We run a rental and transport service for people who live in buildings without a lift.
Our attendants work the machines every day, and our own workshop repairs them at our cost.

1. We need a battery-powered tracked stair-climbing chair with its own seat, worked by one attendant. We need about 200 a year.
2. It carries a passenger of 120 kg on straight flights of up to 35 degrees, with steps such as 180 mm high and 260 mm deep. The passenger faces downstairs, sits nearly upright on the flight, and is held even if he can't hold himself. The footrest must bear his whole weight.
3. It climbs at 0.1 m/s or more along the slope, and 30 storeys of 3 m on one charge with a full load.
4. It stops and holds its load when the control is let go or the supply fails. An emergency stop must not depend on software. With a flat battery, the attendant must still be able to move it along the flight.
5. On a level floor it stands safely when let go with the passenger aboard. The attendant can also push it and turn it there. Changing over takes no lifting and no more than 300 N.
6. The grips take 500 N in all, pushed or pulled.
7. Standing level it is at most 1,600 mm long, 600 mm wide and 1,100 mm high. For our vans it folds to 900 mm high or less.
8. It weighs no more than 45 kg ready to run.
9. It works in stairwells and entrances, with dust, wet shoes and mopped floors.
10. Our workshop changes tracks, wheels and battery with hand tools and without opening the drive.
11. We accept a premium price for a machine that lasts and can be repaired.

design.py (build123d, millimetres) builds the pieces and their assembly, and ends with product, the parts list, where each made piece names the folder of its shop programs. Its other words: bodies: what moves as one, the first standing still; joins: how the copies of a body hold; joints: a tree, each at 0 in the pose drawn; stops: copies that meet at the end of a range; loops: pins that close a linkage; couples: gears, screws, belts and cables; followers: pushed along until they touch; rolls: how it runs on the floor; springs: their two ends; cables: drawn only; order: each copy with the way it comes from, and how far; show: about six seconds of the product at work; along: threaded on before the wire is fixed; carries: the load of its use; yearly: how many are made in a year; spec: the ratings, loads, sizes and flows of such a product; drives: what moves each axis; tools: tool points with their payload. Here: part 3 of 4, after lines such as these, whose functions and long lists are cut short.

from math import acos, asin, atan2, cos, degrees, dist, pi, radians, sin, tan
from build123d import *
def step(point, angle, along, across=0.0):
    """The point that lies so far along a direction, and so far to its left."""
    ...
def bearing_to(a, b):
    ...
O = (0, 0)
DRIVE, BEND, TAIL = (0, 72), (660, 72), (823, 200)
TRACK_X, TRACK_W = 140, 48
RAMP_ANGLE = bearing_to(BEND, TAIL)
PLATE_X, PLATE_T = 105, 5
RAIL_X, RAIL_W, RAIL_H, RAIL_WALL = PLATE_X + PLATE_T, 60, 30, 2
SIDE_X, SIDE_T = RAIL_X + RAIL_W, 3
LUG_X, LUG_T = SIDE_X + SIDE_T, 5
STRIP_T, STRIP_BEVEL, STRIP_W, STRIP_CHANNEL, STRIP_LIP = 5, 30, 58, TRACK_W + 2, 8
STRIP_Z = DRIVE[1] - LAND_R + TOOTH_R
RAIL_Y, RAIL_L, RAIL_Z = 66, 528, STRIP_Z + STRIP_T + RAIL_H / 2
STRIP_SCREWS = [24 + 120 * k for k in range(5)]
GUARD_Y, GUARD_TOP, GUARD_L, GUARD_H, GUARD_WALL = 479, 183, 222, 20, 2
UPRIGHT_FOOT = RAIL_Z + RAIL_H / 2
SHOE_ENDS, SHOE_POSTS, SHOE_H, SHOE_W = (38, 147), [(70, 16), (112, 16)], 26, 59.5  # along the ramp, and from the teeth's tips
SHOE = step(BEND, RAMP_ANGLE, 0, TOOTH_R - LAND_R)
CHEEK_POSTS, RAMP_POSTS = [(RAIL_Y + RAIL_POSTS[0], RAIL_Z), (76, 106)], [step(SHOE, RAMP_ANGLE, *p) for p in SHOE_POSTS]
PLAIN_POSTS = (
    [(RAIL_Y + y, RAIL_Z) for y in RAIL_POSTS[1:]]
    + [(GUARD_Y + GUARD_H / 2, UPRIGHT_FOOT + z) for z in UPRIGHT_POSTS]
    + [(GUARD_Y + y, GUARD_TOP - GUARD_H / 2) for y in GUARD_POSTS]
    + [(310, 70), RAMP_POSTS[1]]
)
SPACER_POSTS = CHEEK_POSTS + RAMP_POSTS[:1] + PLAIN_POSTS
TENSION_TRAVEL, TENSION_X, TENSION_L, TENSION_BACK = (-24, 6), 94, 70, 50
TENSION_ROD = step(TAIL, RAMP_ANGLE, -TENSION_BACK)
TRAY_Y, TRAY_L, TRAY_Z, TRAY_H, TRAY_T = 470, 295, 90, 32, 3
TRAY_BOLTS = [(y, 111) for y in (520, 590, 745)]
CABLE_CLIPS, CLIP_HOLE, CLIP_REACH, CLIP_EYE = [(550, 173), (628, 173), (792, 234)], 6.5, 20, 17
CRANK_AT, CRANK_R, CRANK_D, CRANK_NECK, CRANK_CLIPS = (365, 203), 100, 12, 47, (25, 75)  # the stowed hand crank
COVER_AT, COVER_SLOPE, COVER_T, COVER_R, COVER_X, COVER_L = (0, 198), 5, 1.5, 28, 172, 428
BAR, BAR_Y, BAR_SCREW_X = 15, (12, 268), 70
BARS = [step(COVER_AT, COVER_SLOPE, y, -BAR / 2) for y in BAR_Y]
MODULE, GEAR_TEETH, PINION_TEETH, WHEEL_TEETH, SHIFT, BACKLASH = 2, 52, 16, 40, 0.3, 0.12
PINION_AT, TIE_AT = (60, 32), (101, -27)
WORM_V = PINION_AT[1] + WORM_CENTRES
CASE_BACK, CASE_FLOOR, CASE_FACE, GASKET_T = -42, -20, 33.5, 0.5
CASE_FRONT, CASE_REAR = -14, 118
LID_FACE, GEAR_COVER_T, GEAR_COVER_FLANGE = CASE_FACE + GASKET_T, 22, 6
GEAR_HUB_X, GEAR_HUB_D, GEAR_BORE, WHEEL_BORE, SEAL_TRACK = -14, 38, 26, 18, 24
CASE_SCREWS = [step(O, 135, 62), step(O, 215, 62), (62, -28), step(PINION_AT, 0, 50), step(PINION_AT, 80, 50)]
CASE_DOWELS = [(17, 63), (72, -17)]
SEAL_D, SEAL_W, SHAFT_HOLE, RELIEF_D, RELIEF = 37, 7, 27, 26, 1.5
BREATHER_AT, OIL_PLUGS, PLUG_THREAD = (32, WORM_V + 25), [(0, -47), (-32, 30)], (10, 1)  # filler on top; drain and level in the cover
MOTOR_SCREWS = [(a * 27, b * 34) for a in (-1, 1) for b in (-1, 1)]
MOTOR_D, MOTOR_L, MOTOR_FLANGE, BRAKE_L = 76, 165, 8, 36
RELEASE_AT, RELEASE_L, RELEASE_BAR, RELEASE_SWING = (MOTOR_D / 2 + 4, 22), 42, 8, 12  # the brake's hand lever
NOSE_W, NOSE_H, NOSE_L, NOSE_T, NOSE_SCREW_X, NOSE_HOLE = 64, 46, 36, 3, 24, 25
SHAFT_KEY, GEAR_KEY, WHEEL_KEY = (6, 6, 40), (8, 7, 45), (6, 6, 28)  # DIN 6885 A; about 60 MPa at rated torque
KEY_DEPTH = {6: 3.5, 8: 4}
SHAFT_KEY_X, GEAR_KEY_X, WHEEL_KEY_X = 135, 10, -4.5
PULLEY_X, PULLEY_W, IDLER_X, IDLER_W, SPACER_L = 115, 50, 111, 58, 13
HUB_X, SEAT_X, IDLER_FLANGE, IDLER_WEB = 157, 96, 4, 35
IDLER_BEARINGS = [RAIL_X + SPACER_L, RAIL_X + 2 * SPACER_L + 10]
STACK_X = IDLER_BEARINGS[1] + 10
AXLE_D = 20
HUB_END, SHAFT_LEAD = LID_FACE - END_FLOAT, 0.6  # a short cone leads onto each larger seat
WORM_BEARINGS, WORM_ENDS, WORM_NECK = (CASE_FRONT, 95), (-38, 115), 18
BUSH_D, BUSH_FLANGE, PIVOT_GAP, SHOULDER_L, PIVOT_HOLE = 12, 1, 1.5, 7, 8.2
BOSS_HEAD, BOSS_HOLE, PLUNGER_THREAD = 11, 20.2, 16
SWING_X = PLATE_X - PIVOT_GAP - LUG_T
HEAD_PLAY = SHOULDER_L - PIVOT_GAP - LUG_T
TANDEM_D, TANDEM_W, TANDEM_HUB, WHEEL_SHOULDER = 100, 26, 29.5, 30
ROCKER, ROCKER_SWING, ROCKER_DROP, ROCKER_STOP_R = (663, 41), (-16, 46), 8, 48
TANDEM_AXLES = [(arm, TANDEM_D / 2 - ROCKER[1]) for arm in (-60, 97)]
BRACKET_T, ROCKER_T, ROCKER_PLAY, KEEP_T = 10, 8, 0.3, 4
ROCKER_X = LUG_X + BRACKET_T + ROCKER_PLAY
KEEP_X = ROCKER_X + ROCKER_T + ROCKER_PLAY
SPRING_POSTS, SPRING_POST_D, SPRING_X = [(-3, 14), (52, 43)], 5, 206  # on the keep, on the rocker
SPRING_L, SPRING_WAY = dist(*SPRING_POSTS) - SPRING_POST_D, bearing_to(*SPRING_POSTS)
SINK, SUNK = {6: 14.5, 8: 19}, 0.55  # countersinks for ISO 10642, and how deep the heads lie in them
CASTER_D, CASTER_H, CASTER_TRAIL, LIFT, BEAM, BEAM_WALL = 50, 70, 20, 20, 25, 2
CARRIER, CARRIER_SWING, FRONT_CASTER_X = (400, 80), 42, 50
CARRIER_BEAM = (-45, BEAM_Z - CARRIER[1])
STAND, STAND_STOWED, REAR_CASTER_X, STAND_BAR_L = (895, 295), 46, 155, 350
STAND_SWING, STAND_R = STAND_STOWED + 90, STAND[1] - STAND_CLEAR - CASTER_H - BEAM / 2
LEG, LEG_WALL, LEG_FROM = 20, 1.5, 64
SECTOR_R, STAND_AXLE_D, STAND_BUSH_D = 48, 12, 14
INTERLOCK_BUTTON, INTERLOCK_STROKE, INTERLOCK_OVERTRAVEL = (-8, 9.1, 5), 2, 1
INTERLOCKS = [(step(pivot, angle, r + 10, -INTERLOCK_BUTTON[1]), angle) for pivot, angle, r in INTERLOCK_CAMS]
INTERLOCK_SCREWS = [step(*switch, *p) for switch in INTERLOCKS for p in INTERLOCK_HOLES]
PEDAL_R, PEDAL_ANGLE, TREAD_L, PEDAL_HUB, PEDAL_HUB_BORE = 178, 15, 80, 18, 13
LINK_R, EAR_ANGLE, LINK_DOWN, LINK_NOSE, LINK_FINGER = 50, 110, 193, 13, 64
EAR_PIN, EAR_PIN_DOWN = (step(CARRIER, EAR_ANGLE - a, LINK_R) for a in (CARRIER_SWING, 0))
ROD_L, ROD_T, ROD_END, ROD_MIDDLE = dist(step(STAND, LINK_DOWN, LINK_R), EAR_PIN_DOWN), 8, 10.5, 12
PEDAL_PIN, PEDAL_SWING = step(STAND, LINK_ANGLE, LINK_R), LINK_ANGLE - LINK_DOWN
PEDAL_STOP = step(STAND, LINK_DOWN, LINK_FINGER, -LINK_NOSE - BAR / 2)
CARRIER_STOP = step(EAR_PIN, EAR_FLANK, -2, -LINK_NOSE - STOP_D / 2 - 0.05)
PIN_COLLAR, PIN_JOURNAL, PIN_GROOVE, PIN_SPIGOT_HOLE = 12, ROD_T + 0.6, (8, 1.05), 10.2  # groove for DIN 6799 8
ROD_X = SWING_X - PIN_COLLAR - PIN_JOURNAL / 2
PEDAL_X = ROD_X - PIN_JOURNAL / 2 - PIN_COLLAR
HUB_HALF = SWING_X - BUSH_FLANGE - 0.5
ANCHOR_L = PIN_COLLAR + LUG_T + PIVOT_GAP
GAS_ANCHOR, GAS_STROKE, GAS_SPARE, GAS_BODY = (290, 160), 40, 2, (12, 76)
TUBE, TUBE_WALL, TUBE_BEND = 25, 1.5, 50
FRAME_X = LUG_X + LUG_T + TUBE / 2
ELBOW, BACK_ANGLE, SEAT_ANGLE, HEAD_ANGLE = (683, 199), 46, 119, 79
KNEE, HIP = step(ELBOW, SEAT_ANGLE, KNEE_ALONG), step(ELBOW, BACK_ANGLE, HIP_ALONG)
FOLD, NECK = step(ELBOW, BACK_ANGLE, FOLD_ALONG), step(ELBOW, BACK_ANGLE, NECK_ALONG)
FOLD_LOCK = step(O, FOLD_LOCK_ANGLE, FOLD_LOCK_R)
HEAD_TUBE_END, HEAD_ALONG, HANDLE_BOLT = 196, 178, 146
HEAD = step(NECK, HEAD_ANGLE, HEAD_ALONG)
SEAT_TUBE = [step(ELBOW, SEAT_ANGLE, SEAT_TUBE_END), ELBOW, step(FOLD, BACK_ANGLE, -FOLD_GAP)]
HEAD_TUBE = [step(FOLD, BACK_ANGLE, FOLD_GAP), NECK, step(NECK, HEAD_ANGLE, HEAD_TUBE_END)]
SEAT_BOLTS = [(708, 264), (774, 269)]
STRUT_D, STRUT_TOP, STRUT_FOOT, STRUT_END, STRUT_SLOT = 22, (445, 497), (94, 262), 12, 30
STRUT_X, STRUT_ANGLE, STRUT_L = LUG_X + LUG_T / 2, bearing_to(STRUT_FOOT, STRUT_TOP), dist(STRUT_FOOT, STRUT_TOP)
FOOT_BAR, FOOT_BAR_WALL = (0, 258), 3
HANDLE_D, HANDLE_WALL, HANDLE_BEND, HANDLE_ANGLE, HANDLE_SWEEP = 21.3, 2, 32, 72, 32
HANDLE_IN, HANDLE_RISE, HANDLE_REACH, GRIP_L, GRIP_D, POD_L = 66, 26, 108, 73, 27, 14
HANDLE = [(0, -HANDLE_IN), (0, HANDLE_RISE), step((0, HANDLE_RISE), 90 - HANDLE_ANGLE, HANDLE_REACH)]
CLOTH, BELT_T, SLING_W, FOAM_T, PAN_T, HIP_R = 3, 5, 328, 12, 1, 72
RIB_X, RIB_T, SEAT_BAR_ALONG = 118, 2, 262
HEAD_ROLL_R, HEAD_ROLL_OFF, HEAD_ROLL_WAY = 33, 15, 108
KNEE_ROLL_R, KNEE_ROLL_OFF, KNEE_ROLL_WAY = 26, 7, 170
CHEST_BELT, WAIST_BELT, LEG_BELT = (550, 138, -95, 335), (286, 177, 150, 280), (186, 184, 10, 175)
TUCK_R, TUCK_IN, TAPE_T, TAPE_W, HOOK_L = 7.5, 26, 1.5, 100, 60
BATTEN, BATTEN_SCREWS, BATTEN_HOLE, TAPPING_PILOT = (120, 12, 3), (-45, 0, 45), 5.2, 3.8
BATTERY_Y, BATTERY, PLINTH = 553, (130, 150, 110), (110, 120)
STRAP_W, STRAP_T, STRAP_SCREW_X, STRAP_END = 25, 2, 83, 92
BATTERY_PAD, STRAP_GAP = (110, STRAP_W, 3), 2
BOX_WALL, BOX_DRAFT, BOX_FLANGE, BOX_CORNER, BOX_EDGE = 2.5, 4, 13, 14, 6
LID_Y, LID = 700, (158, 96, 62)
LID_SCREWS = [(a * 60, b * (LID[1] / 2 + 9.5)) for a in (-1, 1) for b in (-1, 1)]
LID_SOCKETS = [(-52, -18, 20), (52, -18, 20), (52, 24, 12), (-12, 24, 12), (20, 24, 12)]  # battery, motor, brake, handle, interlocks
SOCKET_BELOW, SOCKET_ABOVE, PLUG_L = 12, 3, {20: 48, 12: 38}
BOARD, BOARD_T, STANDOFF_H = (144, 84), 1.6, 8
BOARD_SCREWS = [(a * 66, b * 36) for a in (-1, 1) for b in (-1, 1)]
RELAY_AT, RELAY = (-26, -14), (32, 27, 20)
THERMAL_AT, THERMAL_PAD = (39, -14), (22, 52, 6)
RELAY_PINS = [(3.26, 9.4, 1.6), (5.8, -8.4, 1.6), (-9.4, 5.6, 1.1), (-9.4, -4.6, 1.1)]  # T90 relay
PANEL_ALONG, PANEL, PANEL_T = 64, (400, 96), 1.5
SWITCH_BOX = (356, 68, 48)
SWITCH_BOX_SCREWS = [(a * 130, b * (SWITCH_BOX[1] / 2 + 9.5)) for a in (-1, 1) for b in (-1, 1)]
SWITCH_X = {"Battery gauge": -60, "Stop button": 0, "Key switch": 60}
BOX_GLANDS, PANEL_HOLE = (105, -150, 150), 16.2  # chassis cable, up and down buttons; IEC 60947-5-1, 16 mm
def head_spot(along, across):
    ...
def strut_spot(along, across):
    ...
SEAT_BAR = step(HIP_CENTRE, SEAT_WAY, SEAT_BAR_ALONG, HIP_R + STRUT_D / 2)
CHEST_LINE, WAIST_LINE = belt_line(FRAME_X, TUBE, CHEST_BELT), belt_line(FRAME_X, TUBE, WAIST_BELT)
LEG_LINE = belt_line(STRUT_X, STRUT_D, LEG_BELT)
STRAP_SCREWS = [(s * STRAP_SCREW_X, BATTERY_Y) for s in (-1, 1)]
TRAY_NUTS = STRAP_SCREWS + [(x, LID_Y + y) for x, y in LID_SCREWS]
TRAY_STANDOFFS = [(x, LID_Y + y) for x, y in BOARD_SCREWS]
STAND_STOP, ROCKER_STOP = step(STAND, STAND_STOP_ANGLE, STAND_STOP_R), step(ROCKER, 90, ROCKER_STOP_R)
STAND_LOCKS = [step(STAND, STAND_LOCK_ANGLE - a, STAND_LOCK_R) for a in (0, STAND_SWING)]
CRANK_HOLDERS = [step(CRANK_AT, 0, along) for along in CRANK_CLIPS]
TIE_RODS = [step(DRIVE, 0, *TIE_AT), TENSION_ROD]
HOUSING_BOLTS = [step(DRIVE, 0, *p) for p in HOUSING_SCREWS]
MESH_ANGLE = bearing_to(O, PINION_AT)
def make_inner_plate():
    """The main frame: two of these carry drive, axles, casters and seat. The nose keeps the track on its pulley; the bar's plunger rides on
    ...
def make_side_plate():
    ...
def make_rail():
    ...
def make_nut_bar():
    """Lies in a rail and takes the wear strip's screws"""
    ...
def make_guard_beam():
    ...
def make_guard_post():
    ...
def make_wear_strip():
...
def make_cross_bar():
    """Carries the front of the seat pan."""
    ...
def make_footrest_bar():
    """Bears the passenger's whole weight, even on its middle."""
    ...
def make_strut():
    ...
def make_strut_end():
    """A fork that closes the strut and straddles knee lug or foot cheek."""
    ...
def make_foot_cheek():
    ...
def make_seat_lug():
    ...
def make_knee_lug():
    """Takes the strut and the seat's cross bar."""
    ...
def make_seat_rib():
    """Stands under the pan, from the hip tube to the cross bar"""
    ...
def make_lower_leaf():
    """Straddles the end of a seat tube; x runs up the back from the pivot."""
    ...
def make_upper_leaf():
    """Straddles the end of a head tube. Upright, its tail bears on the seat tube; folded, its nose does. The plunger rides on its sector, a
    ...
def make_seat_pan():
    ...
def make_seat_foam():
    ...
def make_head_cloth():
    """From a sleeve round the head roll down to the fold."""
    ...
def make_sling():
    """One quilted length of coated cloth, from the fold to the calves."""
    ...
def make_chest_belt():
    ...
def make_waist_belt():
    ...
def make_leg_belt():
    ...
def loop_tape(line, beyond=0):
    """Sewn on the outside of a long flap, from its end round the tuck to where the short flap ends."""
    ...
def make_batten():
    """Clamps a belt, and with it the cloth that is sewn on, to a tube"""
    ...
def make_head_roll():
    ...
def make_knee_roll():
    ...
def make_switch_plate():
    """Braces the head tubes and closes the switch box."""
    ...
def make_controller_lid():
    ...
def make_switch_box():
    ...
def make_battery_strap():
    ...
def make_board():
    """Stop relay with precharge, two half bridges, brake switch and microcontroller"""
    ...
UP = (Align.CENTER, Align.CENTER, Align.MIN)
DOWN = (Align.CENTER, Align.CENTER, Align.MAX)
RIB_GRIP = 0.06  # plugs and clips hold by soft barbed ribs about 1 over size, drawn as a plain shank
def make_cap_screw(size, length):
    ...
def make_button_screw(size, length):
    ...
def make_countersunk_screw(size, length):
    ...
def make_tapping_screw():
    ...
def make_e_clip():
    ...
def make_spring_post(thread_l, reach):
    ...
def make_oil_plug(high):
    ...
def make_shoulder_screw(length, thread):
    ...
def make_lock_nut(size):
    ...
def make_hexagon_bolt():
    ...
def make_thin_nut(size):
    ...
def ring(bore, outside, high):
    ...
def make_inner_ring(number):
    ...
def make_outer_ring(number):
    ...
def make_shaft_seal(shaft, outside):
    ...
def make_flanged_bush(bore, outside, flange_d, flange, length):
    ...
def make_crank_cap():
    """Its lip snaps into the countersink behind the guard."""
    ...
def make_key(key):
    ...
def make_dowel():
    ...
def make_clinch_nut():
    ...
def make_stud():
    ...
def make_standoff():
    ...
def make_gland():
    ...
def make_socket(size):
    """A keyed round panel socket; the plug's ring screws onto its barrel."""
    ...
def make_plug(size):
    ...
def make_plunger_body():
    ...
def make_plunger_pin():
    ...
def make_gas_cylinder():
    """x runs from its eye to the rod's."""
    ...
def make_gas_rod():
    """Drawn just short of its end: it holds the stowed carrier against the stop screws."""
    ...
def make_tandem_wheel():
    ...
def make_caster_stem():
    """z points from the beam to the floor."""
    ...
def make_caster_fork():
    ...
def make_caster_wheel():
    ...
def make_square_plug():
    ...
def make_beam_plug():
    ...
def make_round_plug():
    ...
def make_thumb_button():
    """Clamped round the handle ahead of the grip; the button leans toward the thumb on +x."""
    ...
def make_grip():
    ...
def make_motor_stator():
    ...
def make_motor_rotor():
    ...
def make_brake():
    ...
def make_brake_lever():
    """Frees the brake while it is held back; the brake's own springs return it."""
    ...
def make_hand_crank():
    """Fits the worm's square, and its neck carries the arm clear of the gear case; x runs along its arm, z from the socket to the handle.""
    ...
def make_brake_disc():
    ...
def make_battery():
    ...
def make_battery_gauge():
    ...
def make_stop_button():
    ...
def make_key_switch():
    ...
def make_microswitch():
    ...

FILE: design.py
def make_switch_button():
    """Pressed in; z points out of the switch. Its roller is drawn as a cone"""
    return turned(([(5.4, -INTERLOCK_STROKE - 3), (5.4, -INTERLOCK_STROKE - 1), (4, -INTERLOCK_STROKE - 1), (4, 2, 1.5)], []))


def make_clip(eye_d, mouth=0):
    with BuildPart() as clip:
        Cylinder(CLIP_HOLE / 2 + RIB_GRIP / 2, PLATE_T, align=DOWN)
        Cylinder(6, 2, align=UP)
        Cylinder(3, CLIP_REACH - eye_d / 2 - 0.5, align=UP)
        with Locations((0, 0, CLIP_REACH)):
            Cylinder(eye_d / 2 + 1.5, 6, rotation=(0, 90, 0))
            Cylinder(eye_d / 2, 8, rotation=(0, 90, 0), mode=Mode.SUBTRACT)
            if mouth:
                Box(8, mouth, eye_d, align=UP, mode=Mode.SUBTRACT)
    return clip.part


def make_block(size, pins=()):
    with BuildPart() as block:
        Box(*size, align=UP)
        for x, y, d in pins:
            with Locations((x, y)):
                Cylinder(d / 2 - 0.15, 3, align=DOWN)
    return block.part


# ================= Where the copies stand
def facing(x, point=O, way=1, turn=0):
    """A place in the side view, with the piece's z along the product's x."""
    return Location(Plane((x, *point), (0, *step(O, turn, 1)), (way, 0, 0)))


def pair(x, points=(O,), way=1, turn=0):
    """Near side, then far side; z points outward (way 1) or inward."""
    return [facing(s * x, p, s * way, turn) for s in (-1, 1) for p in points]


def plates(x, thick, point=O, turn=0):
    return [facing(-x - thick, point, 1, turn), facing(x, point, 1, turn)]


def centred(x, point=O, turn=0):
    return [facing(s * x, point, 1, turn) for s in (-1, 1)]


def leaning(point, angle):
    """A place with x across and y up a slope of the side view."""
    return Pos(0, *point) * Rot(angle, 0, 0)


def on_key(shaft, key, d, z):
    return shaft * Location(Plane((d / 2 - KEY_DEPTH[key[0]], 0, z), (0, 0, 1), (1, 0, 0)))


FLIP = Rot(180, 0, 0)
PINION = step(DRIVE, 0, *PINION_AT)
PINION_TURN = MESH_ANGLE + 180 + 180 / PINION_TEETH
WORM_Z = DRIVE[1] + WORM_V
WORM_TURN = 360 * ((PINION_TURN - 90) * WHEEL_TEETH / 360 % 1)
shaft, pinion, case = facing(0, DRIVE, 1, MESH_ANGLE), facing(0, PINION, 1, PINION_TURN), facing(0, DRIVE)
worm_line = leaning((0, WORM_Z), -90)
worm = worm_line * Rot(0, 0, 90 + WORM_TURN)
motor, nose = worm_line * Pos(0, 0, CASE_REAR), worm_line * Pos(0, 0, CASE_FRONT) * FLIP * Rot(0, 0, 90)
cover, deck = leaning(COVER_AT, COVER_SLOPE), Pos(0, 0, TRAY_Z + TRAY_T)
lid = deck * Pos(0, LID_Y)
board = lid * Pos(0, 0, STANDOFF_H - TRAY_T) * Rot(0, 0, 180)
lid_top = lid * Pos(0, 0, LID[2] + BOX_WALL)
panel = leaning(head_spot(PANEL_ALONG, -TUBE / 2), HEAD_ANGLE) * FLIP
box = panel * Pos(0, 0, PANEL_T)
box_top = box * Pos(0, 0, SWITCH_BOX[2] + BOX_WALL)
under = Pos(0, 0, -BOX_WALL) * FLIP
carrier_beam, stand_bar = step(CARRIER, -CARRIER_SWING, *CARRIER_BEAM), step(STAND, STAND_STOWED, STAND_R)
casters = [leaning(carrier_beam, 180 - CARRIER_SWING) * Pos(s * FRONT_CASTER_X, 0, BEAM / 2) * Rot(0, 0, 180) for s in (-1, 1)]
casters += [leaning(stand_bar, STAND_STOWED - 90) * Pos(s * REAR_CASTER_X, 0, BEAM / 2) for s in (-1, 1)]
tandem_axles, spring_posts = ([step(ROCKER, 0, *p) for p in spots] for spots in (TANDEM_AXLES, SPRING_POSTS))
link_pins = pair(SWING_X - PIN_COLLAR, [EAR_PIN], -1) + [facing(-PEDAL_X - PIN_COLLAR, PEDAL_PIN, -1)]
anchor_pin, gas_spring = facing(PLATE_X - ANCHOR_L, GAS_ANCHOR, -1), facing(ROD_X, GAS_ANCHOR, 1, bearing_to(GAS_ANCHOR, EAR_PIN))
push_rod = facing(-ROD_X - ROD_T / 2, EAR_PIN, 1, bearing_to(EAR_PIN, PEDAL_PIN))
tread = facing(LUG_T - PEDAL_X + TREAD_L / 2, step(STAND, PEDAL_ANGLE, PEDAL_R))
interlocks = [facing(PLATE_X - 10, point, 1, angle) for point, angle in INTERLOCKS]
UPPER_LEAF_X, LOWER_LEAF_X = FRAME_X + PIVOT_GAP / 2, FRAME_X - PIVOT_GAP / 2 - LUG_T
handles = [leaning(HEAD_TUBE[2], HEAD_ANGLE) * Pos(s * FRAME_X, 0) * Rot(0, 90 - s * HANDLE_SWEEP, 0) for s in (-1, 1)]
grips = [h * Location(Plane(HANDLE[2], (0, 0, -s), step(O, 90 - HANDLE_ANGLE, 1))) for h, s in zip(handles, (-1, 1))]
plungers = [facing(SWING_X - BOSS_HEAD, STAND_LOCKS[0], -1), *pair(LOWER_LEAF_X - BOSS_HEAD, [step(FOLD, BACK_ANGLE, *FOLD_LOCK)], -1)]
struts = [leaning(strut_spot(STRUT_L / 2, 0), STRUT_ANGLE - 90) * Pos(s * STRUT_X, 0) * Rot(0, 0, 90) for s in (-1, 1)]
idler_bearings = [place for x in IDLER_BEARINGS for place in pair(x, [BEND, TAIL])]
case_bearings = [facing(CASE_FLOOR - 12, DRIVE), facing(HUB_END + 12, DRIVE, -1)]
pinion_bearings = [facing(CASE_FLOOR - 10, PINION), facing(HUB_END + 10, PINION, -1)]
worm_bearings = [worm_line * Pos(0, 0, WORM_BEARINGS[0] + 10) * FLIP, worm_line * Pos(0, 0, WORM_BEARINGS[1])]
belts = [leaning(step(point, angle, size[0] + size[1] / 2), angle + 90) for point, angle, size in ((ELBOW, BACK_ANGLE, CHEST_BELT), (ELBOW, BACK_ANGLE, WAIST_BELT), (STRUT_FOOT, STRUT_ANGLE, LEG_BELT))]
battens = [belt * Location(Plane((s * x, -d / 2 - BELT_T, 0), (0, 0, 1), (0, -1, 0))) for belt, x, d in zip(belts, (FRAME_X, FRAME_X, STRUT_X), (TUBE, TUBE, STRUT_D)) for s in (-1, 1)]
sockets = {size: [lid_top * Pos(x, y) for x, y, d in LID_SOCKETS if d == size] for size in PLUG_L}
up_ramp = lambda point, along: [leaning(step(point, RAMP_ANGLE, along), RAMP_ANGLE - 90) * Pos(s * TENSION_X, 0) for s in (-1, 1)]

at = {
    "Inner plate": plates(PLATE_X, PLATE_T),
    "Side plate": plates(SIDE_X, SIDE_T),
    "Rail": centred(TRACK_X, (RAIL_Y, RAIL_Z)),
    "Nut bar": centred(TRACK_X, (RAIL_Y, STRIP_Z + STRIP_T + RAIL_WALL)),
    "Wear strip": centred(TRACK_X, (RAIL_Y, STRIP_Z)),
    "Strip screw": [Pos(s * TRACK_X, RAIL_Y + y, STRIP_Z + 0.52) * FLIP for s in (-1, 1) for y in STRIP_SCREWS],
    "Guard beam": centred(TRACK_X, (GUARD_Y, GUARD_TOP - GUARD_H / 2)),
    "Beam plug": [leaning((GUARD_Y + y, GUARD_TOP - GUARD_H / 2), a) * Pos(s * TRACK_X, 0) for y, a in ((0, 90), (GUARD_L, -90)) for s in (-1, 1)],
    "Guard post": centred(TRACK_X, (GUARD_Y + GUARD_H / 2, UPRIGHT_FOOT), 90),
    "Ramp shoe": plates(TRACK_X - SHOE_W / 2, SHOE_W, SHOE, RAMP_ANGLE),
    "Spacer post": pair(RAIL_X, SPACER_POSTS),
    "Inner post screw": pair(PLATE_X, SPACER_POSTS, -1),
    "Outer post screw": pair(LUG_X, PLAIN_POSTS),
    "Tie rod": [facing(0, TIE_RODS[0]), facing(0, TENSION_ROD, 1, RAMP_ANGLE)],
    "Cover bar": [*(facing(0, p, 1, COVER_SLOPE) for p in BARS), facing(0, PEDAL_STOP, 1, LINK_DOWN)],
    "Bar screw": pair(RAIL_X, [*BARS, PEDAL_STOP]),
    "Tray": [Pos(0, 0, TRAY_Z)],
    "Tray bolt": pair(RAIL_X, TRAY_BOLTS),
    "Tray nut": pair(PLATE_X - TRAY_T, TRAY_BOLTS, -1),
    "Cover": [cover],
    "Cover screw": [cover * Pos(s * BAR_SCREW_X, y, COVER_T) for s in (-1, 1) for y in BAR_Y],
    # tracks
    "Track cord": centred(TRACK_X),
    "Track": centred(TRACK_X),
    "Bearing housing": [facing(3 - SEAT_X, DRIVE, -1, 180), facing(SEAT_X - 3, DRIVE)],
    "Housing screw": pair(RAIL_X, HOUSING_BOLTS),
    "Drive bearing inner": pair(SEAT_X, [DRIVE]),
    "Drive bearing outer": pair(SEAT_X, [DRIVE]),
    "Pulley spacer": pair(RAIL_X, [DRIVE]),
    "Pulley key": [on_key(shaft, SHAFT_KEY, 20, s * SHAFT_KEY_X) for s in (-1, 1)],
    "Drive pulley": pair(PULLEY_X, [DRIVE], 1, MESH_ANGLE),
    "Bend axle": [facing(0, BEND)],
    "Tail axle": [facing(0, TAIL, 1, RAMP_ANGLE)],
    "Tension screw": up_ramp(TENSION_ROD, 4 + TENSION_L),
    "Tension nut": up_ramp(TAIL, AXLE_D / 2),
    "Idler": pair(IDLER_X, [BEND, TAIL]),
    "Idler bearing inner": idler_bearings,
    "Idler bearing outer": idler_bearings,
    "Idler spacer": pair(RAIL_X, [BEND, TAIL]) + pair(IDLER_BEARINGS[0] + 10, [BEND, TAIL]),
    "Axle sleeve": pair(STACK_X, [BEND]),
    "Hub washer": pair(HUB_X, [DRIVE]) + pair(STACK_X + 5, [TAIL], -1),
    "Hub screw": pair(HUB_X + 5, [DRIVE]) + pair(STACK_X + 5, [TAIL]),
    # tandems
    "Near bracket": [facing(-LUG_X, BEND, -1, 180)],
    "Far bracket": [facing(LUG_X, BEND)],
    "Axle screw": pair(LUG_X + BRACKET_T - SUNK, [BEND]),
    "Bracket screw": pair(LUG_X + BRACKET_T - SUNK, RAMP_POSTS[:1]),
    "Rocker pivot": pair(LUG_X + BRACKET_T, [ROCKER]),
    "Rocker pin": pair(LUG_X + BRACKET_T, [ROCKER_STOP]),
    "Rocker block": plates(ROCKER_X, ROCKER_T, ROCKER),
    "Rocker": plates(ROCKER_X, ROCKER_T, ROCKER),
    "Rocker keep": plates(KEEP_X, KEEP_T, ROCKER),
    "Rocker screw": pair(KEEP_X + KEEP_T, [ROCKER]),
    "Keep screw": pair(KEEP_X + KEEP_T, [ROCKER_STOP]),
    "Short spring post": pair(KEEP_X + KEEP_T, spring_posts[:1], 1, SPRING_WAY),
    "Long spring post": pair(ROCKER_X + ROCKER_T, spring_posts[1:], 1, SPRING_WAY),
    "Rocker spring": [leaning(step(spring_posts[0], SPRING_WAY, SPRING_POST_D / 2), SPRING_WAY - 90) * Pos(s * SPRING_X, 0) for s in (-1, 1)],
    "Tandem wheel": pair(ROCKER_X + ROCKER_T + (WHEEL_SHOULDER - TANDEM_HUB) / 2, tandem_axles),
    "Wheel screw": pair(ROCKER_X + ROCKER_T + WHEEL_SHOULDER, tandem_axles),
    # gearbox
    "Gear case": [case],
    "Gasket": [facing(CASE_FACE, DRIVE)],
    "Gear cover": [facing(LID_FACE, DRIVE)],
    "Case dowel": [case * Pos(*p, CASE_FACE - 6) for p in CASE_DOWELS],
    "Case screw": [case * Pos(*p, LID_FACE + GEAR_COVER_FLANGE) for p in CASE_SCREWS],
    "Oil plug": [case * Pos(*p, LID_FACE + GEAR_COVER_FLANGE) for p in OIL_PLUGS],
    "Breather": [case * Location(Plane((*BREATHER_AT, 0), z_dir=(0, 1, 0)))],
    "Shaft seal": [facing(CASE_FLOOR - 12, DRIVE, -1), facing(LID_FACE + 12, DRIVE)],
    "Worm seal": [worm_bearings[0] * Pos(0, 0, -SEAL_W - 1), worm_bearings[1] * Pos(0, 0, -SEAL_W - 1)],
    "Case bearing inner": case_bearings,
    "Case bearing outer": case_bearings,
    "Pinion bearing inner": pinion_bearings,
    "Pinion bearing outer": pinion_bearings,
    "Worm bearing inner": worm_bearings,
    "Worm bearing outer": worm_bearings,
    "Drive shaft": [shaft],
    "Gear key": [on_key(shaft, GEAR_KEY, GEAR_BORE, GEAR_KEY_X)],
    "Final gear": [shaft],
    "Pinion shaft": [pinion],
    "Wheel key": [on_key(pinion, WHEEL_KEY, WHEEL_BORE, WHEEL_KEY_X)],
    "Worm wheel": [pinion],
    "Worm": [worm],
    "Nose guard": [nose],
    "Nose screw": [nose * Pos(0, s * NOSE_SCREW_X, NOSE_T) for s in (-1, 1)],
    "Crank cap": [nose * Pos(0, 0, NOSE_T)],
    "Motor stator": [motor],
    "Motor rotor": [worm * Pos(0, 0, CASE_REAR)],
    "Brake": [motor * Pos(0, 0, MOTOR_L)],

    "Brake disc": [motor * Pos(0, 0, MOTOR_L + 0.3)],
    "Brake lever": [motor * Pos(0, -RELEASE_AT[0], MOTOR_L + RELEASE_AT[1]) * Rot(90, 0, 0)],
    "Motor screw": [motor * Pos(*p, MOTOR_FLANGE) for p in MOTOR_SCREWS],
    "Hand crank": [Pos(PLATE_X - CLIP_REACH, *CRANK_AT) * Rot(0, 0, 90)],
    "Crank clip": [facing(PLATE_X, p, -1) for p in CRANK_HOLDERS],
    # floor wheels and anti-tip bar
    "Caster ear": plates(SWING_X, LUG_T, CARRIER, -CARRIER_SWING),
    "Caster beam": [facing(0, carrier_beam, 1, 90 - CARRIER_SWING)],
    "Link pin": link_pins,
    "Anchor pin": [anchor_pin],
    "Anchor screw": [facing(RAIL_X, GAS_ANCHOR)],
    "Pin clip": [pin * Pos(0, 0, PIN_JOURNAL + 0.025) for pin in (*link_pins, anchor_pin)],
    "Gas cylinder": [gas_spring],
    "Gas rod": [gas_spring],
    "Push rod": [push_rod],
    "Rod bush": [push_rod * Pos(x, 0) for x in (0, ROD_L)],
    "Pedal lever": [facing(-PEDAL_X, STAND)],
    "Pedal hub": [facing(0, STAND)],
    "Pedal tread": [tread],
    "Pedal rubber": [tread * Pos(0, 0, TREAD_L / 2)],
    "Stand axle": [facing(0, STAND)],
    "Stand bush": pair(SWING_X + LUG_T, [STAND]) + pair(HUB_HALF, [STAND]),
    "Stand washer": pair(RAIL_X, [STAND]),
    "Stand screw": pair(RAIL_X + 1.6, [STAND]),
    "Sector": plates(SWING_X, LUG_T, STAND, STAND_STOWED),
    "Anti tip leg": [leaning(step(STAND, STAND_STOWED, LEG_FROM + LEG_L / 2), STAND_STOWED - 90) * Pos(s * (SWING_X - LEG / 2), 0) for s in (-1, 1)],
    "Anti tip bar": [facing(0, stand_bar, 1, STAND_STOWED)],
    "Bar plug": pair(STAND_BAR_L / 2, [stand_bar], 1, STAND_STOWED),
    "Caster stem": casters,
    "Caster fork": casters,
    "Caster wheel": casters,
    "Caster nut": [c * Pos(0, 0, -BEAM) * FLIP for c in casters],
    "Pivot bush": pair(PLATE_X, [CARRIER], -1) + pair(UPPER_LEAF_X, [FOLD], -1),
    "Pivot screw": pair(RAIL_X + HEAD_PLAY, [CARRIER]) + pair(UPPER_LEAF_X + LUG_T + HEAD_PLAY, [FOLD]),
    "Pivot nut": pair(SWING_X, [CARRIER], -1) + pair(LOWER_LEAF_X, [FOLD], -1),
    "Stop screw": pair(PLATE_X, [STAND_STOP, CARRIER_STOP], -1),
    "Stop nut": pair(RAIL_X, [STAND_STOP, CARRIER_STOP]),
    "Plunger boss": [p * FLIP for p in plungers],
    "Plunger body": plungers,
    "Plunger pin": plungers,
    # seat
    "Seat tube": centred(FRAME_X),
    "Head tube": centred(FRAME_X),
    "Hip tube": [facing(0, HIP, 1, BACK_ANGLE + 180)],
    "Cross tube": [facing(0, KNEE, 1, SEAT_ANGLE + 180), facing(0, HEAD, 1, HEAD_ANGLE + 180)],
    "Tube plug": [leaning(SEAT_TUBE[0], SEAT_ANGLE - 90) * Pos(s * FRAME_X, 0) for s in (-1, 1)],
    "Seat lug": plates(PLATE_X - LUG_T, LUG_T),
    "Seat bolt": pair(RAIL_X, SEAT_BOLTS),
    "Seat nut": pair(PLATE_X - LUG_T, SEAT_BOLTS, -1),
    "Knee lug": plates(LUG_X, LUG_T),
    "Seat rib": [facing(k * RIB_X - RIB_T / 2) for k in (-1, 0, 1)],
    "Seat pan": [facing(0)],
    "Lower leaf": plates(LOWER_LEAF_X, LUG_T, FOLD, BACK_ANGLE),
    "Upper leaf": plates(UPPER_LEAF_X, LUG_T, FOLD, BACK_ANGLE),
    "Strut": struts,
    "Strut end": [strut * way * Pos(0, 0, STRUT_L / 2) for strut in struts for way in (FLIP, Pos())],
    "Strut bolt": pair(STRUT_X + STRUT_D / 2, [STRUT_FOOT, STRUT_TOP]),
    "Strut nut": pair(STRUT_X - STRUT_D / 2, [STRUT_FOOT, STRUT_TOP], -1),
    "Foot cheek": plates(LUG_X, LUG_T),
    "Cross bar": [facing(0, SEAT_BAR)],
    "Footrest bar": [facing(0, FOOT_BAR)],
    "Cheek screw": pair(LUG_X + LUG_T, CHEEK_POSTS),
    "Handle": handles,
    "Grip": grips,
    "Up button": [grips[0] * Pos(0, 0, 3 - GRIP_L - POD_L)],
    "Down button": [grips[1] * Pos(0, 0, 3 - GRIP_L - POD_L)],
    "Handle bolt": pair(FRAME_X + TUBE / 2, [head_spot(HANDLE_BOLT, 0)]),
    "Handle nut": pair(FRAME_X - TUBE / 2, [head_spot(HANDLE_BOLT, 0)], -1),
    "Head roll": [facing(0, HEAD, 1, HEAD_ROLL_WAY)],
    "Knee roll": [facing(0, KNEE, 1, KNEE_ROLL_WAY)],
    "Seat foam": [facing(0)],
    "Head cloth": [facing(0)],
    "Sling": [facing(0)],
    **{f"{name} {part}": [belt] for name, belt in zip(("Chest", "Waist", "Leg"), belts) for part in ("belt", "loop tape")},
    "Hook tape": [belt * Pos(line[-1][0] - HOOK_L / 2, line[-1][1] - BELT_T / 2) * Rot(90, 0, 0) for belt, line in zip(belts, (CHEST_LINE, WAIST_LINE, LEG_LINE))],
    "Batten": battens,
    "Batten screw": [batten * Pos(x, 0, BATTEN[2]) for batten in battens for x in BATTEN_SCREWS],
    # electrics
    "Battery": [deck * Pos(0, BATTERY_Y)],
    "Battery strap": [deck * Pos(0, BATTERY_Y)],
    "Battery pad": [deck * Pos(0, BATTERY_Y, BATTERY[2] + STRAP_GAP - BATTERY_PAD[2])],
    "Strap screw": [deck * Pos(*p, STRAP_T) for p in STRAP_SCREWS],
    "Clinch nut": [Pos(*p, TRAY_Z) * FLIP for p in TRAY_NUTS],
    "Standoff": [Pos(*p, TRAY_Z) for p in TRAY_STANDOFFS],
    "Thermal pad": [board * Pos(*THERMAL_AT, TRAY_T - STANDOFF_H)],
    "Board": [board],
    "Contactor": [board * Pos(*RELAY_AT, BOARD_T)],
    "Board screw": [board * Pos(*p, BOARD_T) for p in BOARD_SCREWS],
    "Controller lid": [lid],
    "Lid screw": [lid * Pos(*p, BOX_WALL) for p in LID_SCREWS],
    **{f"{name} {part}": [s * shift for s in sockets[size]] for name, size in (("Power", 20), ("Signal", 12)) for part, shift in (("socket", Pos()), ("socket nut", under), ("plug", Pos(0, 0, SOCKET_ABOVE)))},
    "Cable clip": [facing(PLATE_X, p, -1) for p in CABLE_CLIPS],
    "Switch plate": [panel],
    "Switch box": [box],
    "Box stud": [panel * Pos(*p) for p in SWITCH_BOX_SCREWS],
    "Box nut": [box * Pos(*p, BOX_WALL) for p in SWITCH_BOX_SCREWS],
    **{name: [box_top * Pos(x, 0)] for name, x in SWITCH_X.items()},
    "Switch nut": [box_top * Pos(x, 0) * under for x in SWITCH_X.values()],
    "Gland": [box_top * Pos(x, 0) for x in BOX_GLANDS],
    "Gland nut": [box_top * Pos(x, 0) * under for x in BOX_GLANDS],
    "Interlock switch": interlocks,
    "Interlock button": [switch * Pos(*INTERLOCK_BUTTON) * Rot(0, -90, 0) for switch in interlocks],
    "Interlock screw": [facing(PLATE_X - 10, p, -1) for p in INTERLOCK_SCREWS],
}


def copies(name, piece):
    return [place * piece for place in at[name]]


if __name__ == "__main__":
    assembly = Compound(children=[
        *copies("Inner plate", make_inner_plate()),  # Inner plate
        *copies("Side plate", make_side_plate()),  # Side plate
        *copies("Rail", make_rail()),  # Rail
        *copies("Nut bar", make_nut_bar()),  # Nut bar
        *copies("Wear strip", make_wear_strip()),  # Wear strip
        *copies("Strip screw", make_countersunk_screw(4, 12)),  # Strip screw
        *copies("Guard beam", make_guard_beam()),  # Guard beam
        *copies("Beam plug", make_beam_plug()),  # Beam plug
        *copies("Guard post", make_guard_post()),  # Guard post
        *copies("Ramp shoe", make_ramp_shoe()),  # Ramp shoe
        *copies("Spacer post", make_spacer_post()),  # Spacer post
        *copies("Inner post screw", make_button_screw(6, 16)),  # Inner post screw
        *copies("Outer post screw", make_button_screw(6, 16)),  # Outer post screw
        *copies("Tie rod", make_tie_rod()),  # Tie rod
        *copies("Cover bar", make_cover_bar()),  # Cover bar
        *copies("Bar screw", make_button_screw(5, 16)),  # Bar screw
        *copies("Tray", make_tray()),  # Tray
        *copies("Tray bolt", make_button_screw(6, 16)),  # Tray bolt
        *copies("Tray nut", make_lock_nut(6)),  # Tray nut
        *copies("Cover", make_cover()),  # Cover
        *copies("Cover screw", make_button_screw(5, 12)),  # Cover screw
        *copies("Track cord", make_track_cord()),  # Track cord
        *copies("Track", make_track()),  # Track
        *copies("Bearing housing", make_bearing_housing()),  # Bearing housing
        *copies("Housing screw", make_button_screw(6, 16)),  # Housing screw
        *copies("Drive bearing inner", make_inner_ring(6204)),  # Drive bearing inner
        *copies("Drive bearing outer", make_outer_ring(6204)),  # Drive bearing outer
        *copies("Pulley spacer", make_pulley_spacer()),  # Pulley spacer
        *copies("Pulley key", make_key(SHAFT_KEY)),  # Pulley key
        *copies("Drive pulley", make_drive_pulley()),  # Drive pulley
        *copies("Bend axle", make_bend_axle()),  # Bend axle
        *copies("Tail axle", make_tail_axle()),  # Tail axle
        *copies("Tension screw", make_hexagon_bolt()),  # Tension screw
        *copies("Tension nut", make_thin_nut(6)),  # Tension nut
        *copies("Idler", make_idler()),  # Idler
        *copies("Idler bearing inner", make_inner_ring(6003)),  # Idler bearing inner
        *copies("Idler bearing outer", make_outer_ring(6003)),  # Idler bearing outer
        *copies("Idler spacer", make_idler_spacer()),  # Idler spacer
        *copies("Axle sleeve", make_axle_sleeve()),  # Axle sleeve
        *copies("Hub washer", make_hub_washer()),  # Hub washer
        *copies("Hub screw", make_button_screw(8, 20)),  # Hub screw
        *copies("Near bracket", make_near_bracket()),  # Near bracket
        *copies("Far bracket", make_far_bracket()),  # Far bracket
        *copies("Axle screw", make_countersunk_screw(8, 25)),  # Axle screw
        *copies("Bracket screw", make_countersunk_screw(6, 25)),  # Bracket screw
        *copies("Rocker pivot", make_rocker_pivot()),  # Rocker pivot
        *copies("Rocker pin", make_rocker_pin()),  # Rocker pin
        *copies("Rocker block", make_rocker_block()),  # Rocker block
        *copies("Rocker", make_rocker()),  # Rocker
        *copies("Rocker keep", make_rocker_keep()),  # Rocker keep
        *copies("Rocker screw", make_button_screw(8, 25)),  # Rocker screw
        *copies("Keep screw", make_button_screw(6, 25)),  # Keep screw
        *copies("Short spring post", make_spring_post(KEEP_T, SPRING_X - KEEP_X - KEEP_T)),  # Short spring post
        *copies("Long spring post", make_spring_post(ROCKER_T, SPRING_X - ROCKER_X - ROCKER_T)),  # Long spring post
        *copies("Rocker spring", make_rocker_spring()),  # Rocker spring
        *copies("Tandem wheel", make_tandem_wheel()),  # Tandem wheel
        *copies("Wheel screw", make_shoulder_screw(WHEEL_SHOULDER, ROCKER_T)),  # Wheel screw
        *copies("Gear case", make_gear_case()),  # Gear case
        *copies("Gasket", make_gasket()),  # Gasket
        *copies("Gear cover", make_gear_cover()),  # Gear cover
        *copies("Case dowel", make_dowel()),  # Case dowel
        *copies("Case screw", make_cap_screw(5, 16)),  # Case screw
        *copies("Oil plug", make_oil_plug(4)),  # Oil plug
        *copies("Breather", make_oil_plug(12)),  # Breather
        *copies("Shaft seal", make_shaft_seal(SEAL_TRACK, SEAL_D)),  # Shaft seal
        *copies("Worm seal", make_shaft_seal(WORM_NECK, 32)),  # Worm seal
        *copies("Case bearing inner", make_inner_ring(6005)),  # Case bearing inner
        *copies("Case bearing outer", make_outer_ring(6005)),  # Case bearing outer
        *copies("Pinion bearing inner", make_inner_ring(6003)),  # Pinion bearing inner
        *copies("Pinion bearing outer", make_outer_ring(6003)),  # Pinion bearing outer
        *copies("Worm bearing inner", make_inner_ring(6201)),  # Worm bearing inner
        *copies("Worm bearing outer", make_outer_ring(6201)),  # Worm bearing outer
        *copies("Drive shaft", make_drive_shaft()),  # Drive shaft
        *copies("Gear key", make_key(GEAR_KEY)),  # Gear key
        *copies("Final gear", make_final_gear()),  # Final gear
        *copies("Pinion shaft", make_pinion_shaft()),  # Pinion shaft
        *copies("Wheel key", make_key(WHEEL_KEY)),  # Wheel key
        *copies("Worm wheel", make_worm_wheel()),  # Worm wheel
        *copies("Worm", make_worm()),  # Worm
        *copies("Nose guard", make_nose_guard()),  # Nose guard
        *copies("Nose screw", make_cap_screw(6, 16)),  # Nose screw
        *copies("Crank cap", make_crank_cap()),  # Crank cap
        *copies("Motor stator", make_motor_stator()),  # Motor stator
        *copies("Motor rotor", make_motor_rotor()),  # Motor rotor
        *copies("Brake", make_brake()),  # Brake
        *copies("Brake disc", make_brake_disc()),  # Brake disc
        *copies("Brake lever", make_brake_lever()),  # Brake lever
        *copies("Motor screw", make_cap_screw(5, 18)),  # Motor screw
        *copies("Hand crank", make_hand_crank()),  # Hand crank
        *copies("Crank clip", make_clip(CRANK_D, CRANK_D - 1.5)),  # Crank clip
        *copies("Caster ear", make_caster_ear()),  # Caster ear
        *copies("Caster beam", make_caster_beam()),  # Caster beam
        *copies("Link pin", make_link_pin()),  # Link pin
        *copies("Anchor pin", make_anchor_pin()),  # Anchor pin
        *copies("Anchor screw", make_button_screw(6, 16)),  # Anchor screw
        *copies("Pin clip", make_e_clip()),  # Pin clip
        *copies("Gas cylinder", make_gas_cylinder()),  # Gas cylinder
        *copies("Gas rod", make_gas_rod()),  # Gas rod
        *copies("Push rod", make_push_rod()),  # Push rod
        *copies("Rod bush", ring(10.04, BUSH_D + 0.06, ROD_T)),  # Rod bush
        *copies("Pedal lever", make_pedal_lever()),  # Pedal lever
        *copies("Pedal hub", make_pedal_hub()),  # Pedal hub
        *copies("Pedal tread", make_pedal_tread()),  # Pedal tread
        *copies("Pedal rubber", make_grip()),  # Pedal rubber
        *copies("Stand axle", make_stand_axle()),  # Stand axle
        *copies("Stand bush", make_flanged_bush(STAND_AXLE_D + 0.08, STAND_BUSH_D + 0.06, 20, BUSH_FLANGE, LUG_T)),  # Stand bush
        *copies("Stand washer", ring(6.4, 18, 1.6)),  # Stand washer
        *copies("Stand screw", make_button_screw(6, 16)),  # Stand screw
        *copies("Sector", make_sector()),  # Sector
        *copies("Anti tip leg", make_anti_tip_leg()),  # Anti tip leg
        *copies("Anti tip bar", make_anti_tip_bar()),  # Anti tip bar
        *copies("Bar plug", make_square_plug()),  # Bar plug
        *copies("Caster stem", make_caster_stem()),  # Caster stem
        *copies("Caster fork", make_caster_fork()),  # Caster fork
        *copies("Caster wheel", make_caster_wheel()),  # Caster wheel
        *copies("Caster nut", make_lock_nut(10)),  # Caster nut
        *copies("Pivot bush", make_flanged_bush(10.04, BUSH_D + 0.06, 18, BUSH_FLANGE, LUG_T)),  # Pivot bush
        *copies("Pivot screw", make_shoulder_screw(SHOULDER_L, 15)),  # Pivot screw
        *copies("Pivot nut", make_lock_nut(8)),  # Pivot nut
        *copies("Stop screw", make_cap_screw(6, 12)),  # Stop screw
        *copies("Stop nut", make_lock_nut(6)),  # Stop nut
        *copies("Plunger boss", make_plunger_boss()),  # Plunger boss
        *copies("Plunger body", make_plunger_body()),  # Plunger body
        *copies("Plunger pin", make_plunger_pin()),  # Plunger pin
        *copies("Seat tube", make_seat_tube()),  # Seat tube
        *copies("Head tube", make_head_tube()),  # Head tube
        *copies("Hip tube", make_hip_tube()),  # Hip tube
        *copies("Cross tube", make_cross_tube()),  # Cross tube
        *copies("Tube plug", make_round_plug()),  # Tube plug
        *copies("Seat lug", make_seat_lug()),  # Seat lug
        *copies("Seat bolt", make_button_screw(8, 20)),  # Seat bolt
        *copies("Seat nut", make_lock_nut(8)),  # Seat nut
        *copies("Knee lug", make_knee_lug()),  # Knee lug
        *copies("Seat rib", make_seat_rib()),  # Seat rib
        *copies("Seat pan", make_seat_pan()),  # Seat pan
        *copies("Lower leaf", make_lower_leaf()),  # Lower leaf
        *copies("Upper leaf", make_upper_leaf()),  # Upper leaf
        *copies("Strut", make_strut()),  # Strut
        *copies("Strut end", make_strut_end()),  # Strut end
        *copies("Strut bolt", make_button_screw(6, 30)),  # Strut bolt
        *copies("Strut nut", make_lock_nut(6)),  # Strut nut
        *copies("Foot cheek", make_foot_cheek()),  # Foot cheek
        *copies("Cross bar", make_cross_bar()),  # Cross bar
        *copies("Footrest bar", make_footrest_bar()),  # Footrest bar
        *copies("Cheek screw", make_button_screw(6, 20)),  # Cheek screw
        *copies("Handle", make_handle()),  # Handle
        *copies("Grip", make_grip()),  # Grip
        *copies("Up button", make_thumb_button()),  # Up button
        *copies("Down button", make_thumb_button()),  # Down button
        *copies("Handle bolt", make_button_screw(6, 35)),  # Handle bolt
        *copies("Handle nut", make_lock_nut(6)),  # Handle nut
        *copies("Head roll", make_head_roll()),  # Head roll
        *copies("Knee roll", make_knee_roll()),  # Knee roll
        *copies("Seat foam", make_seat_foam()),  # Seat foam
        *copies("Head cloth", make_head_cloth()),  # Head cloth
        *copies("Sling", make_sling()),  # Sling
        *copies("Chest belt", make_chest_belt()),  # Chest belt
        *copies("Waist belt", make_waist_belt()),  # Waist belt
        *copies("Leg belt", make_leg_belt()),  # Leg belt
        *copies("Chest loop tape", loop_tape(CHEST_LINE)),  # Chest loop tape
        *copies("Waist loop tape", loop_tape(WAIST_LINE)),  # Waist loop tape
        *copies("Leg loop tape", loop_tape(LEG_LINE, HOOK_L)),  # Leg loop tape
        *copies("Hook tape", make_block((HOOK_L, TAPE_W, TAPE_T))),  # Hook tape
        *copies("Batten", make_batten()),  # Batten
        *copies("Batten screw", make_tapping_screw()),  # Batten screw
        *copies("Battery", make_battery()),  # Battery
        *copies("Battery strap", make_battery_strap()),  # Battery strap
        *copies("Battery pad", make_block(BATTERY_PAD)),  # Battery pad
        *copies("Strap screw", make_button_screw(4, 8)),  # Strap screw
        *copies("Clinch nut", make_clinch_nut()),  # Clinch nut
        *copies("Standoff", make_standoff()),  # Standoff
        *copies("Thermal pad", make_block(THERMAL_PAD)),  # Thermal pad
        *copies("Board", make_board()),  # Board
        *copies("Contactor", make_block(RELAY, RELAY_PINS)),  # Contactor
        *copies("Board screw", make_cap_screw(3, 6)),  # Board screw
        *copies("Controller lid", make_controller_lid()),  # Controller lid
        *copies("Lid screw", make_button_screw(4, 8)),  # Lid screw
        *copies("Power socket", make_socket(20)),  # Power socket
        *copies("Power socket nut", make_thin_nut(20)),  # Power socket nut
        *copies("Power plug", make_plug(20)),  # Power plug
        *copies("Signal socket", make_socket(12)),  # Signal socket
        *copies("Signal socket nut", make_thin_nut(12)),  # Signal socket nut
        *copies("Signal plug", make_plug(12)),  # Signal plug
        *copies("Cable clip", make_clip(CLIP_EYE)),  # Cable clip
        *copies("Switch plate", make_switch_plate()),  # Switch plate
        *copies("Switch box", make_switch_box()),  # Switch box
        *copies("Box stud", make_stud()),  # Box stud
        *copies("Box nut", make_lock_nut(4)),  # Box nut
        *copies("Battery gauge", make_battery_gauge()),  # Battery gauge
        *copies("Stop button", make_stop_button()),  # Stop button
        *copies("Key switch", make_key_switch()),  # Key switch
        *copies("Switch nut", make_thin_nut(16)),  # Switch nut
        *copies("Gland", make_gland()),  # Gland
        *copies("Gland nut", make_thin_nut(12)),  # Gland nut
        *copies("Interlock switch", make_microswitch()),  # Interlock switch
        *copies("Interlock button", make_switch_button()),  # Interlock button
        *copies("Interlock screw", make_cap_screw(3, 14)),  # Interlock screw
    ])


# ================= The product
def of(name, *numbers):
    """The copies of a piece: all of them, or those numbered."""
    return [f"{name}-{k}" for k in numbers or range(1, len(at[name]) + 1)]


def every(*names):
    return [copy for name in names for copy in of(name)]


def place_of(copy):
    name, _, number = copy.rpartition("-")
    return at[name][int(number) - 1]


def point_of(copy, point=(0, 0, 0)):
    return [round(v, 3) for v in (place_of(copy) * Pos(*point)).position]


def axis_of(copy, way=(0, 0, 1)):
    return [round(v, 5) + 0.0 for v in (place_of(copy) * Pos(*way)).position - place_of(copy).position]


def put(which, travel, way=(0, 0, 1)):
    """A step for each copy, which comes along a direction of its own."""
    return [{"put": [copy], "from": axis_of(copy, way), "travel": travel} for copy in (of(which) if isinstance(which, str) else which)]


def bring(which, way, travel):
    return [{"put": [copy], "from": list(way), "travel": travel} for copy in (of(which) if isinstance(which, str) else which)]


def unit(parts, travel, way=(0, 0, 1)):
    """The parts of one bought unit go in together."""
    return [{"put": parts, "from": axis_of(parts[0], way), "travel": travel}]


def bearing(name, k, way=(0, 0, 1)):
    return unit([f"{name} bearing inner-{k}", f"{name} bearing outer-{k}"], 60, way)


def boss(k):
    return put(of("Plunger boss", k), 8, BACKWARD)


def plunger(k):
    return unit([f"Plunger body-{k}", f"Plunger pin-{k}"], 30)


def caster(k):
    return unit([f"Caster stem-{k}", f"Caster fork-{k}", f"Caster wheel-{k}"], 45) + put(of("Caster nut", k), 16)


def group(name, first, steps, way, travel):
    """Built aside on its first copy, then brought in."""
    return [{"group": name, "steps": [{"put": [first]}, *steps]}, {"put": ["@" + name], "from": list(way), "travel": travel}]


def joined(kind, firsts, seconds):
    return [[a, b, kind] for a, b in zip(firsts, seconds * (len(firsts) // len(seconds)))]


def made(material, finish, *names):
    return {name: {"folder": name.lower().replace(" ", "_"), "material": material, "finish": finish} for name in names}


def bought(what, *names, **more):
    return {name: {"bought": what, **more} for name in names}


def thread(d, pitch, z0, z1, male=True):
    return [{"male": male, "d": d, "pitch": pitch, "from": [0, 0, z0], "to": [0, 0, z1]}]


def hinge(name, on, moves, copy, way=(0, 0, 1), point=(0, 0, 0), **more):
    return {"name": name, "type": "hinge", "on": on, "moves": moves, "at": point_of(copy, point), "axis": axis_of(copy, way), **more}


def cross_hinge(name, on, moves, point, x=0, way=1, **more):
    return {"name": name, "type": "hinge", "on": on, "moves": moves, "at": [x, *point], "axis": [way, 0, 0], **more}


def cable(d, finish, *points):
    return {"d": d, "finish": finish, "through": [[body, [round(v, 2) for v in point], [round(v, 4) for v in way]] for body, point, way in points]}


def on(body, place, point, way):
    """A cable's point and direction, given in a piece's own axes."""
    return body, (place * Pos(*point)).position, (place * Pos(*way)).position - place.position


GREEN, BLUE, ZINC, BLACK = "#c8e23c paint", "#5656dc plastic", "zinc steel", "black plastic"
NEAR, FAR, FRONT, REAR, ABOVE, BELOW = (-1, 0, 0), (1, 0, 0), (0, -1, 0), (0, 1, 0), (0, 0, 1), (0, 0, -1)
BACKWARD, UP_THE_BACK = (0, 0, -1), (0, *step(O, BACK_ANGLE, 1))
IDLERS = ["near bend idler", "near tail idler", "far bend idler", "far tail idler"]
LOCKS = {"bar lock": "anti-tip bar", "near back lock": "frame", "far back lock": "frame"}
SWITCHED_BY = {"bar interlock": "Sector-2", "caster interlock": "Caster ear-2"}
MOTOR = "permanent-magnet DC motor 24 V 350 W 2500 rpm with thermal switch, and spring-applied brake 24 V 2 N m with hand release"
WORM_SET = "worm gear set module 2, 40 : 1, hardened and ground worm shaft with throated bronze wheel"
CASTER, PLUNGER = "swivel caster 50 mm, stem M10, 100 kg", "spring index plunger M16 x 1.5, hardened pin 8 x 8"
GAS_SPRING, MICROSWITCH = "damped gas spring 6/15, 60 N, stroke 40, with eyes", "sealed V3 microswitch with roller plunger 24 V 5 A"
RATIO = WHEEL_TEETH * GEAR_TEETH / PINION_TEETH

pieces = {
    **made("aluminium 6061-T6", GREEN, "Inner plate", "Side plate", "Cover bar", "Near bracket", "Far bracket"),
    **made("aluminium 6063-T6", GREEN, "Guard beam", "Guard post"),
    **made("aluminium 6063-T6", "black paint", "Rail"),
    **made("aluminium 5052-H32", GREEN, "Cover"),
    **made("aluminium 5052-H32", "aluminium", "Tray", "Battery strap"),
    **made("aluminium 6061-T6", "aluminium", "Nut bar", "Spacer post", "Bearing housing", "Gear case", "Gear cover", "Push rod", "Batten"),
    **made("aluminium 6061-T6", "#d5dae6 paint", "Drive pulley"),
    **made("acetal (POM)", "#d5dae6 plastic", "Idler"),
    **made("HDPE", BLACK, "Wear strip", "Ramp shoe"),
    **made("rubber NR", "black rubber", "Track"),
    **made("card", "#5a6a58 plastic", "Gasket"),
    **made("free-cutting steel 11SMnPb30", ZINC, "Pulley spacer", "Idler spacer", "Axle sleeve", "Anchor pin"),
    **made("free-cutting steel 11SMnPb30", "blackened steel", "Hub washer"),
    **made("stainless steel 303", "steel", "Rocker pivot", "Rocker pin"),
    **made("steel C45", ZINC, "Tie rod", "Bend axle", "Tail axle", "Stand axle"),
    **made("alloy steel 42CrMo4", "steel", "Drive shaft"),
    **made("case-hardening steel 16MnCr5", "steel", "Final gear", "Pinion shaft"),
    **made("phosphor bronze", "bronze", "Rocker block"),
    **made("stainless steel 304", "steel", "Rocker spring"),
    **made("mild steel S235", GREEN, "Rocker", "Rocker keep", "Nose guard", "Switch plate", "Cross bar", "Strut", "Strut end", "Plunger boss", "Caster beam", "Pedal hub", "Pedal tread"),
    **made("structural steel S355", GREEN, "Caster ear", "Link pin", "Pedal lever", "Sector", "Seat lug", "Knee lug", "Seat rib", "Seat pan", "Lower leaf", "Upper leaf", "Foot cheek"),
    **made("structural steel S355", GREEN, "Seat tube", "Head tube", "Hip tube", "Cross tube", "Anti tip leg", "Anti tip bar", "Footrest bar"),
    **made("mild steel S235", "#3a3a3e paint", "Handle"),
    **made("fabric", BLUE, "Head cloth", "Sling", "Chest belt", "Waist belt", "Leg belt"),
    **made("foam", "#26263c plastic", "Head roll", "Knee roll", "Seat foam"),
    **made("ABS", BLACK, "Controller lid"),
    **made("ABS", "#c8e23c plastic", "Switch box"),
    **made("FR4", "green plastic", "Board"),
    **bought("ISO10642 M4x12", "Strip screw", finish=ZINC),
    **bought("ISO10642 M6x25", "Bracket screw", finish=ZINC),
    **bought("ISO10642 M8x25", "Axle screw", finish=ZINC),
    **bought("ISO4017 M6x70", "Tension screw", finish=ZINC),
    **bought("ISO4035 M6", "Tension nut"),
    **bought("ISO4762 M6x16", "Nose screw", finish=ZINC),
    **bought("ISO4762 M6x12", "Stop screw", finish=ZINC),
    **bought("ISO4762 M5x16", "Case screw", finish=ZINC),
    **bought("ISO4762 M5x18", "Motor screw", finish=ZINC),
    **bought("ISO4762 M3x6", "Board screw", finish=ZINC),
    **bought("ISO4762 M3x14", "Interlock screw", finish=ZINC),
    **bought("ISO7380 M8x25", "Rocker screw", finish=ZINC),
    **bought("ISO7380 M8x20", "Hub screw", "Seat bolt", finish=ZINC),
    **bought("ISO7380 M6x35", "Handle bolt", finish=ZINC),
    **bought("ISO7380 M6x30", "Strut bolt", finish=ZINC),
    **bought("ISO7380 M6x25", "Keep screw", finish=ZINC),
    **bought("ISO7380 M6x20", "Cheek screw", finish=ZINC),
    **bought("ISO7380 M6x16", "Inner post screw", "Outer post screw", "Tray bolt", "Housing screw", "Anchor screw", "Stand screw", finish=ZINC),
    **bought("ISO7380 M5x16", "Bar screw", finish=ZINC),
    **bought("ISO7380 M5x12", "Cover screw", finish=ZINC),
    **bought("ISO7380 M4x8", "Strap screw", "Lid screw", finish=ZINC),
    **bought("TAPPING 4.8x16", "Batten screw", finish=ZINC),
    **bought("STUD M4x12", "Box stud"),
    **bought("ISO10511 M4", "Box nut"),
    **bought("ISO7040 M6", "Tray nut", "Stop nut", "Strut nut", "Handle nut"),
    **bought("ISO7040 M8", "Pivot nut", "Seat nut"),
    **bought("ISO7040 M10", "Caster nut"),
    **bought("ISO4035 M12x1", "Signal socket nut"),
    **bought("ISO4035 M12x1.5", "Gland nut"),
    **bought("ISO4035 M16x1", "Switch nut"),
    **bought("GLAND M12", "Gland"),
    **bought("ISO2338 4x12", "Case dowel"),
    **bought("DIN6799 8", "Pin clip"),
    **bought("CLINCH M4", "Clinch nut"),
    **bought("STANDOFF M3x8", "Standoff"),
    # All bearings are sealed on both sides
    **{f"{name} bearing {part}": {"bought": f"BEARING {number}"} for name, number in (("Drive", 6204), ("Idler", 6003), ("Case", 6005), ("Pinion", 6003), ("Worm", 6201)) for part in ("inner", "outer")},
    **bought("large washer DIN 9021 6.4", "Stand washer", material="mild steel S235", finish=ZINC),
    **bought("parallel key DIN 6885 A 6 x 6 x 40", "Pulley key", material="steel C45", finish="steel"),
    **bought("parallel key DIN 6885 A 8 x 7 x 45", "Gear key", material="steel C45", finish="steel"),
    **bought("parallel key DIN 6885 A 6 x 6 x 28", "Wheel key", material="steel C45", finish="steel"),
    **bought(WORM_SET, "Worm", material="case-hardening steel 16MnCr5", finish="steel"),
    **bought(WORM_SET, "Worm wheel", material="phosphor bronze", finish="bronze"),
    **bought("shaft seal 24 x 37 x 7 FKM", "Shaft seal", material="rubber FKM", finish="black rubber", grams=8),
    **bought("shaft seal 18 x 32 x 7 FKM", "Worm seal", material="rubber FKM", finish="black rubber", grams=7),

    **bought("screw plug DIN 908 M10 x 1 with sealing ring", "Oil plug", material="mild steel S235", finish=ZINC, threads=thread(*PLUG_THREAD, 0, -GEAR_COVER_FLANGE)),
    **bought("filler plug M10 x 1 with breather valve", "Breather", material="brass C360", finish="brass", grams=12, threads=thread(*PLUG_THREAD, 0, -GEAR_COVER_FLANGE)),
    **bought("hand crank 100 with 9 mm square socket on a neck of 47", "Hand crank", material="PA6-GF30", finish=BLACK, grams=70),
    **bought("push-in tool clip 12 with stand-off, for a 6.5 hole", "Crank clip", material="PA6", finish=BLACK, grams=2),
    **bought("snap-in rubber dust cap 32 x 27 for a 25 hole", "Crank cap", material="rubber EPDM", finish="#e6e6e6 plastic", grams=16),
    **bought("aramid belt cord, wound endless on low-friction nylon tooth fabric", "Track cord", material="fabric", finish="#2a2a2a plastic", grams=320),
    **bought("push-in cable clip 17 with stand-off, for a 6.5 hole", "Cable clip", material="PA6", finish=BLACK, grams=2),
    **bought("self-adhesive foam tape 25 x 3", "Battery pad", material="foam", finish=BLACK, grams=1),
    **bought("self-adhesive thermal gap pad 6 mm, 3 W/mK", "Thermal pad", material="silicone", finish="#8fa3b8 plastic", grams=18),
    **bought("sew-on loop tape 100 wide, cut to length", "Chest loop tape", "Waist loop tape", "Leg loop tape", material="fabric", finish=BLUE, grams=15),
    **bought("sew-on hook tape 100 wide, cut to length", "Hook tape", material="fabric", finish=BLUE, grams=2),
    **bought("flanged bush 10 x 12 x 6 of fibre-filled polyamide", "Pivot bush", material="PA6-GF30", finish=BLACK),
    **bought("flanged bush 12 x 14 x 6 of fibre-filled polyamide", "Stand bush", material="PA6-GF30", finish=BLACK),
    **bought("plain bush 10 x 12 x 8 of fibre-filled polyamide", "Rod bush", material="PA6-GF30", finish=BLACK),
    **bought("spring post M4 x 15 with cross hole", "Short spring post", material="stainless steel 303", finish="steel", threads=thread(4, 0.7, 0, -KEEP_T)),
    **bought("spring post M4 x 20 with cross hole", "Long spring post", material="stainless steel 303", finish="steel", threads=thread(4, 0.7, 0, -ROCKER_T)),
    **bought("shoulder screw 10 x 30, thread M8 x 8 with locking patch", "Wheel screw", material="alloy steel 42CrMo4", finish=ZINC, threads=thread(8, 1.25, -WHEEL_SHOULDER, -WHEEL_SHOULDER - ROCKER_T)),
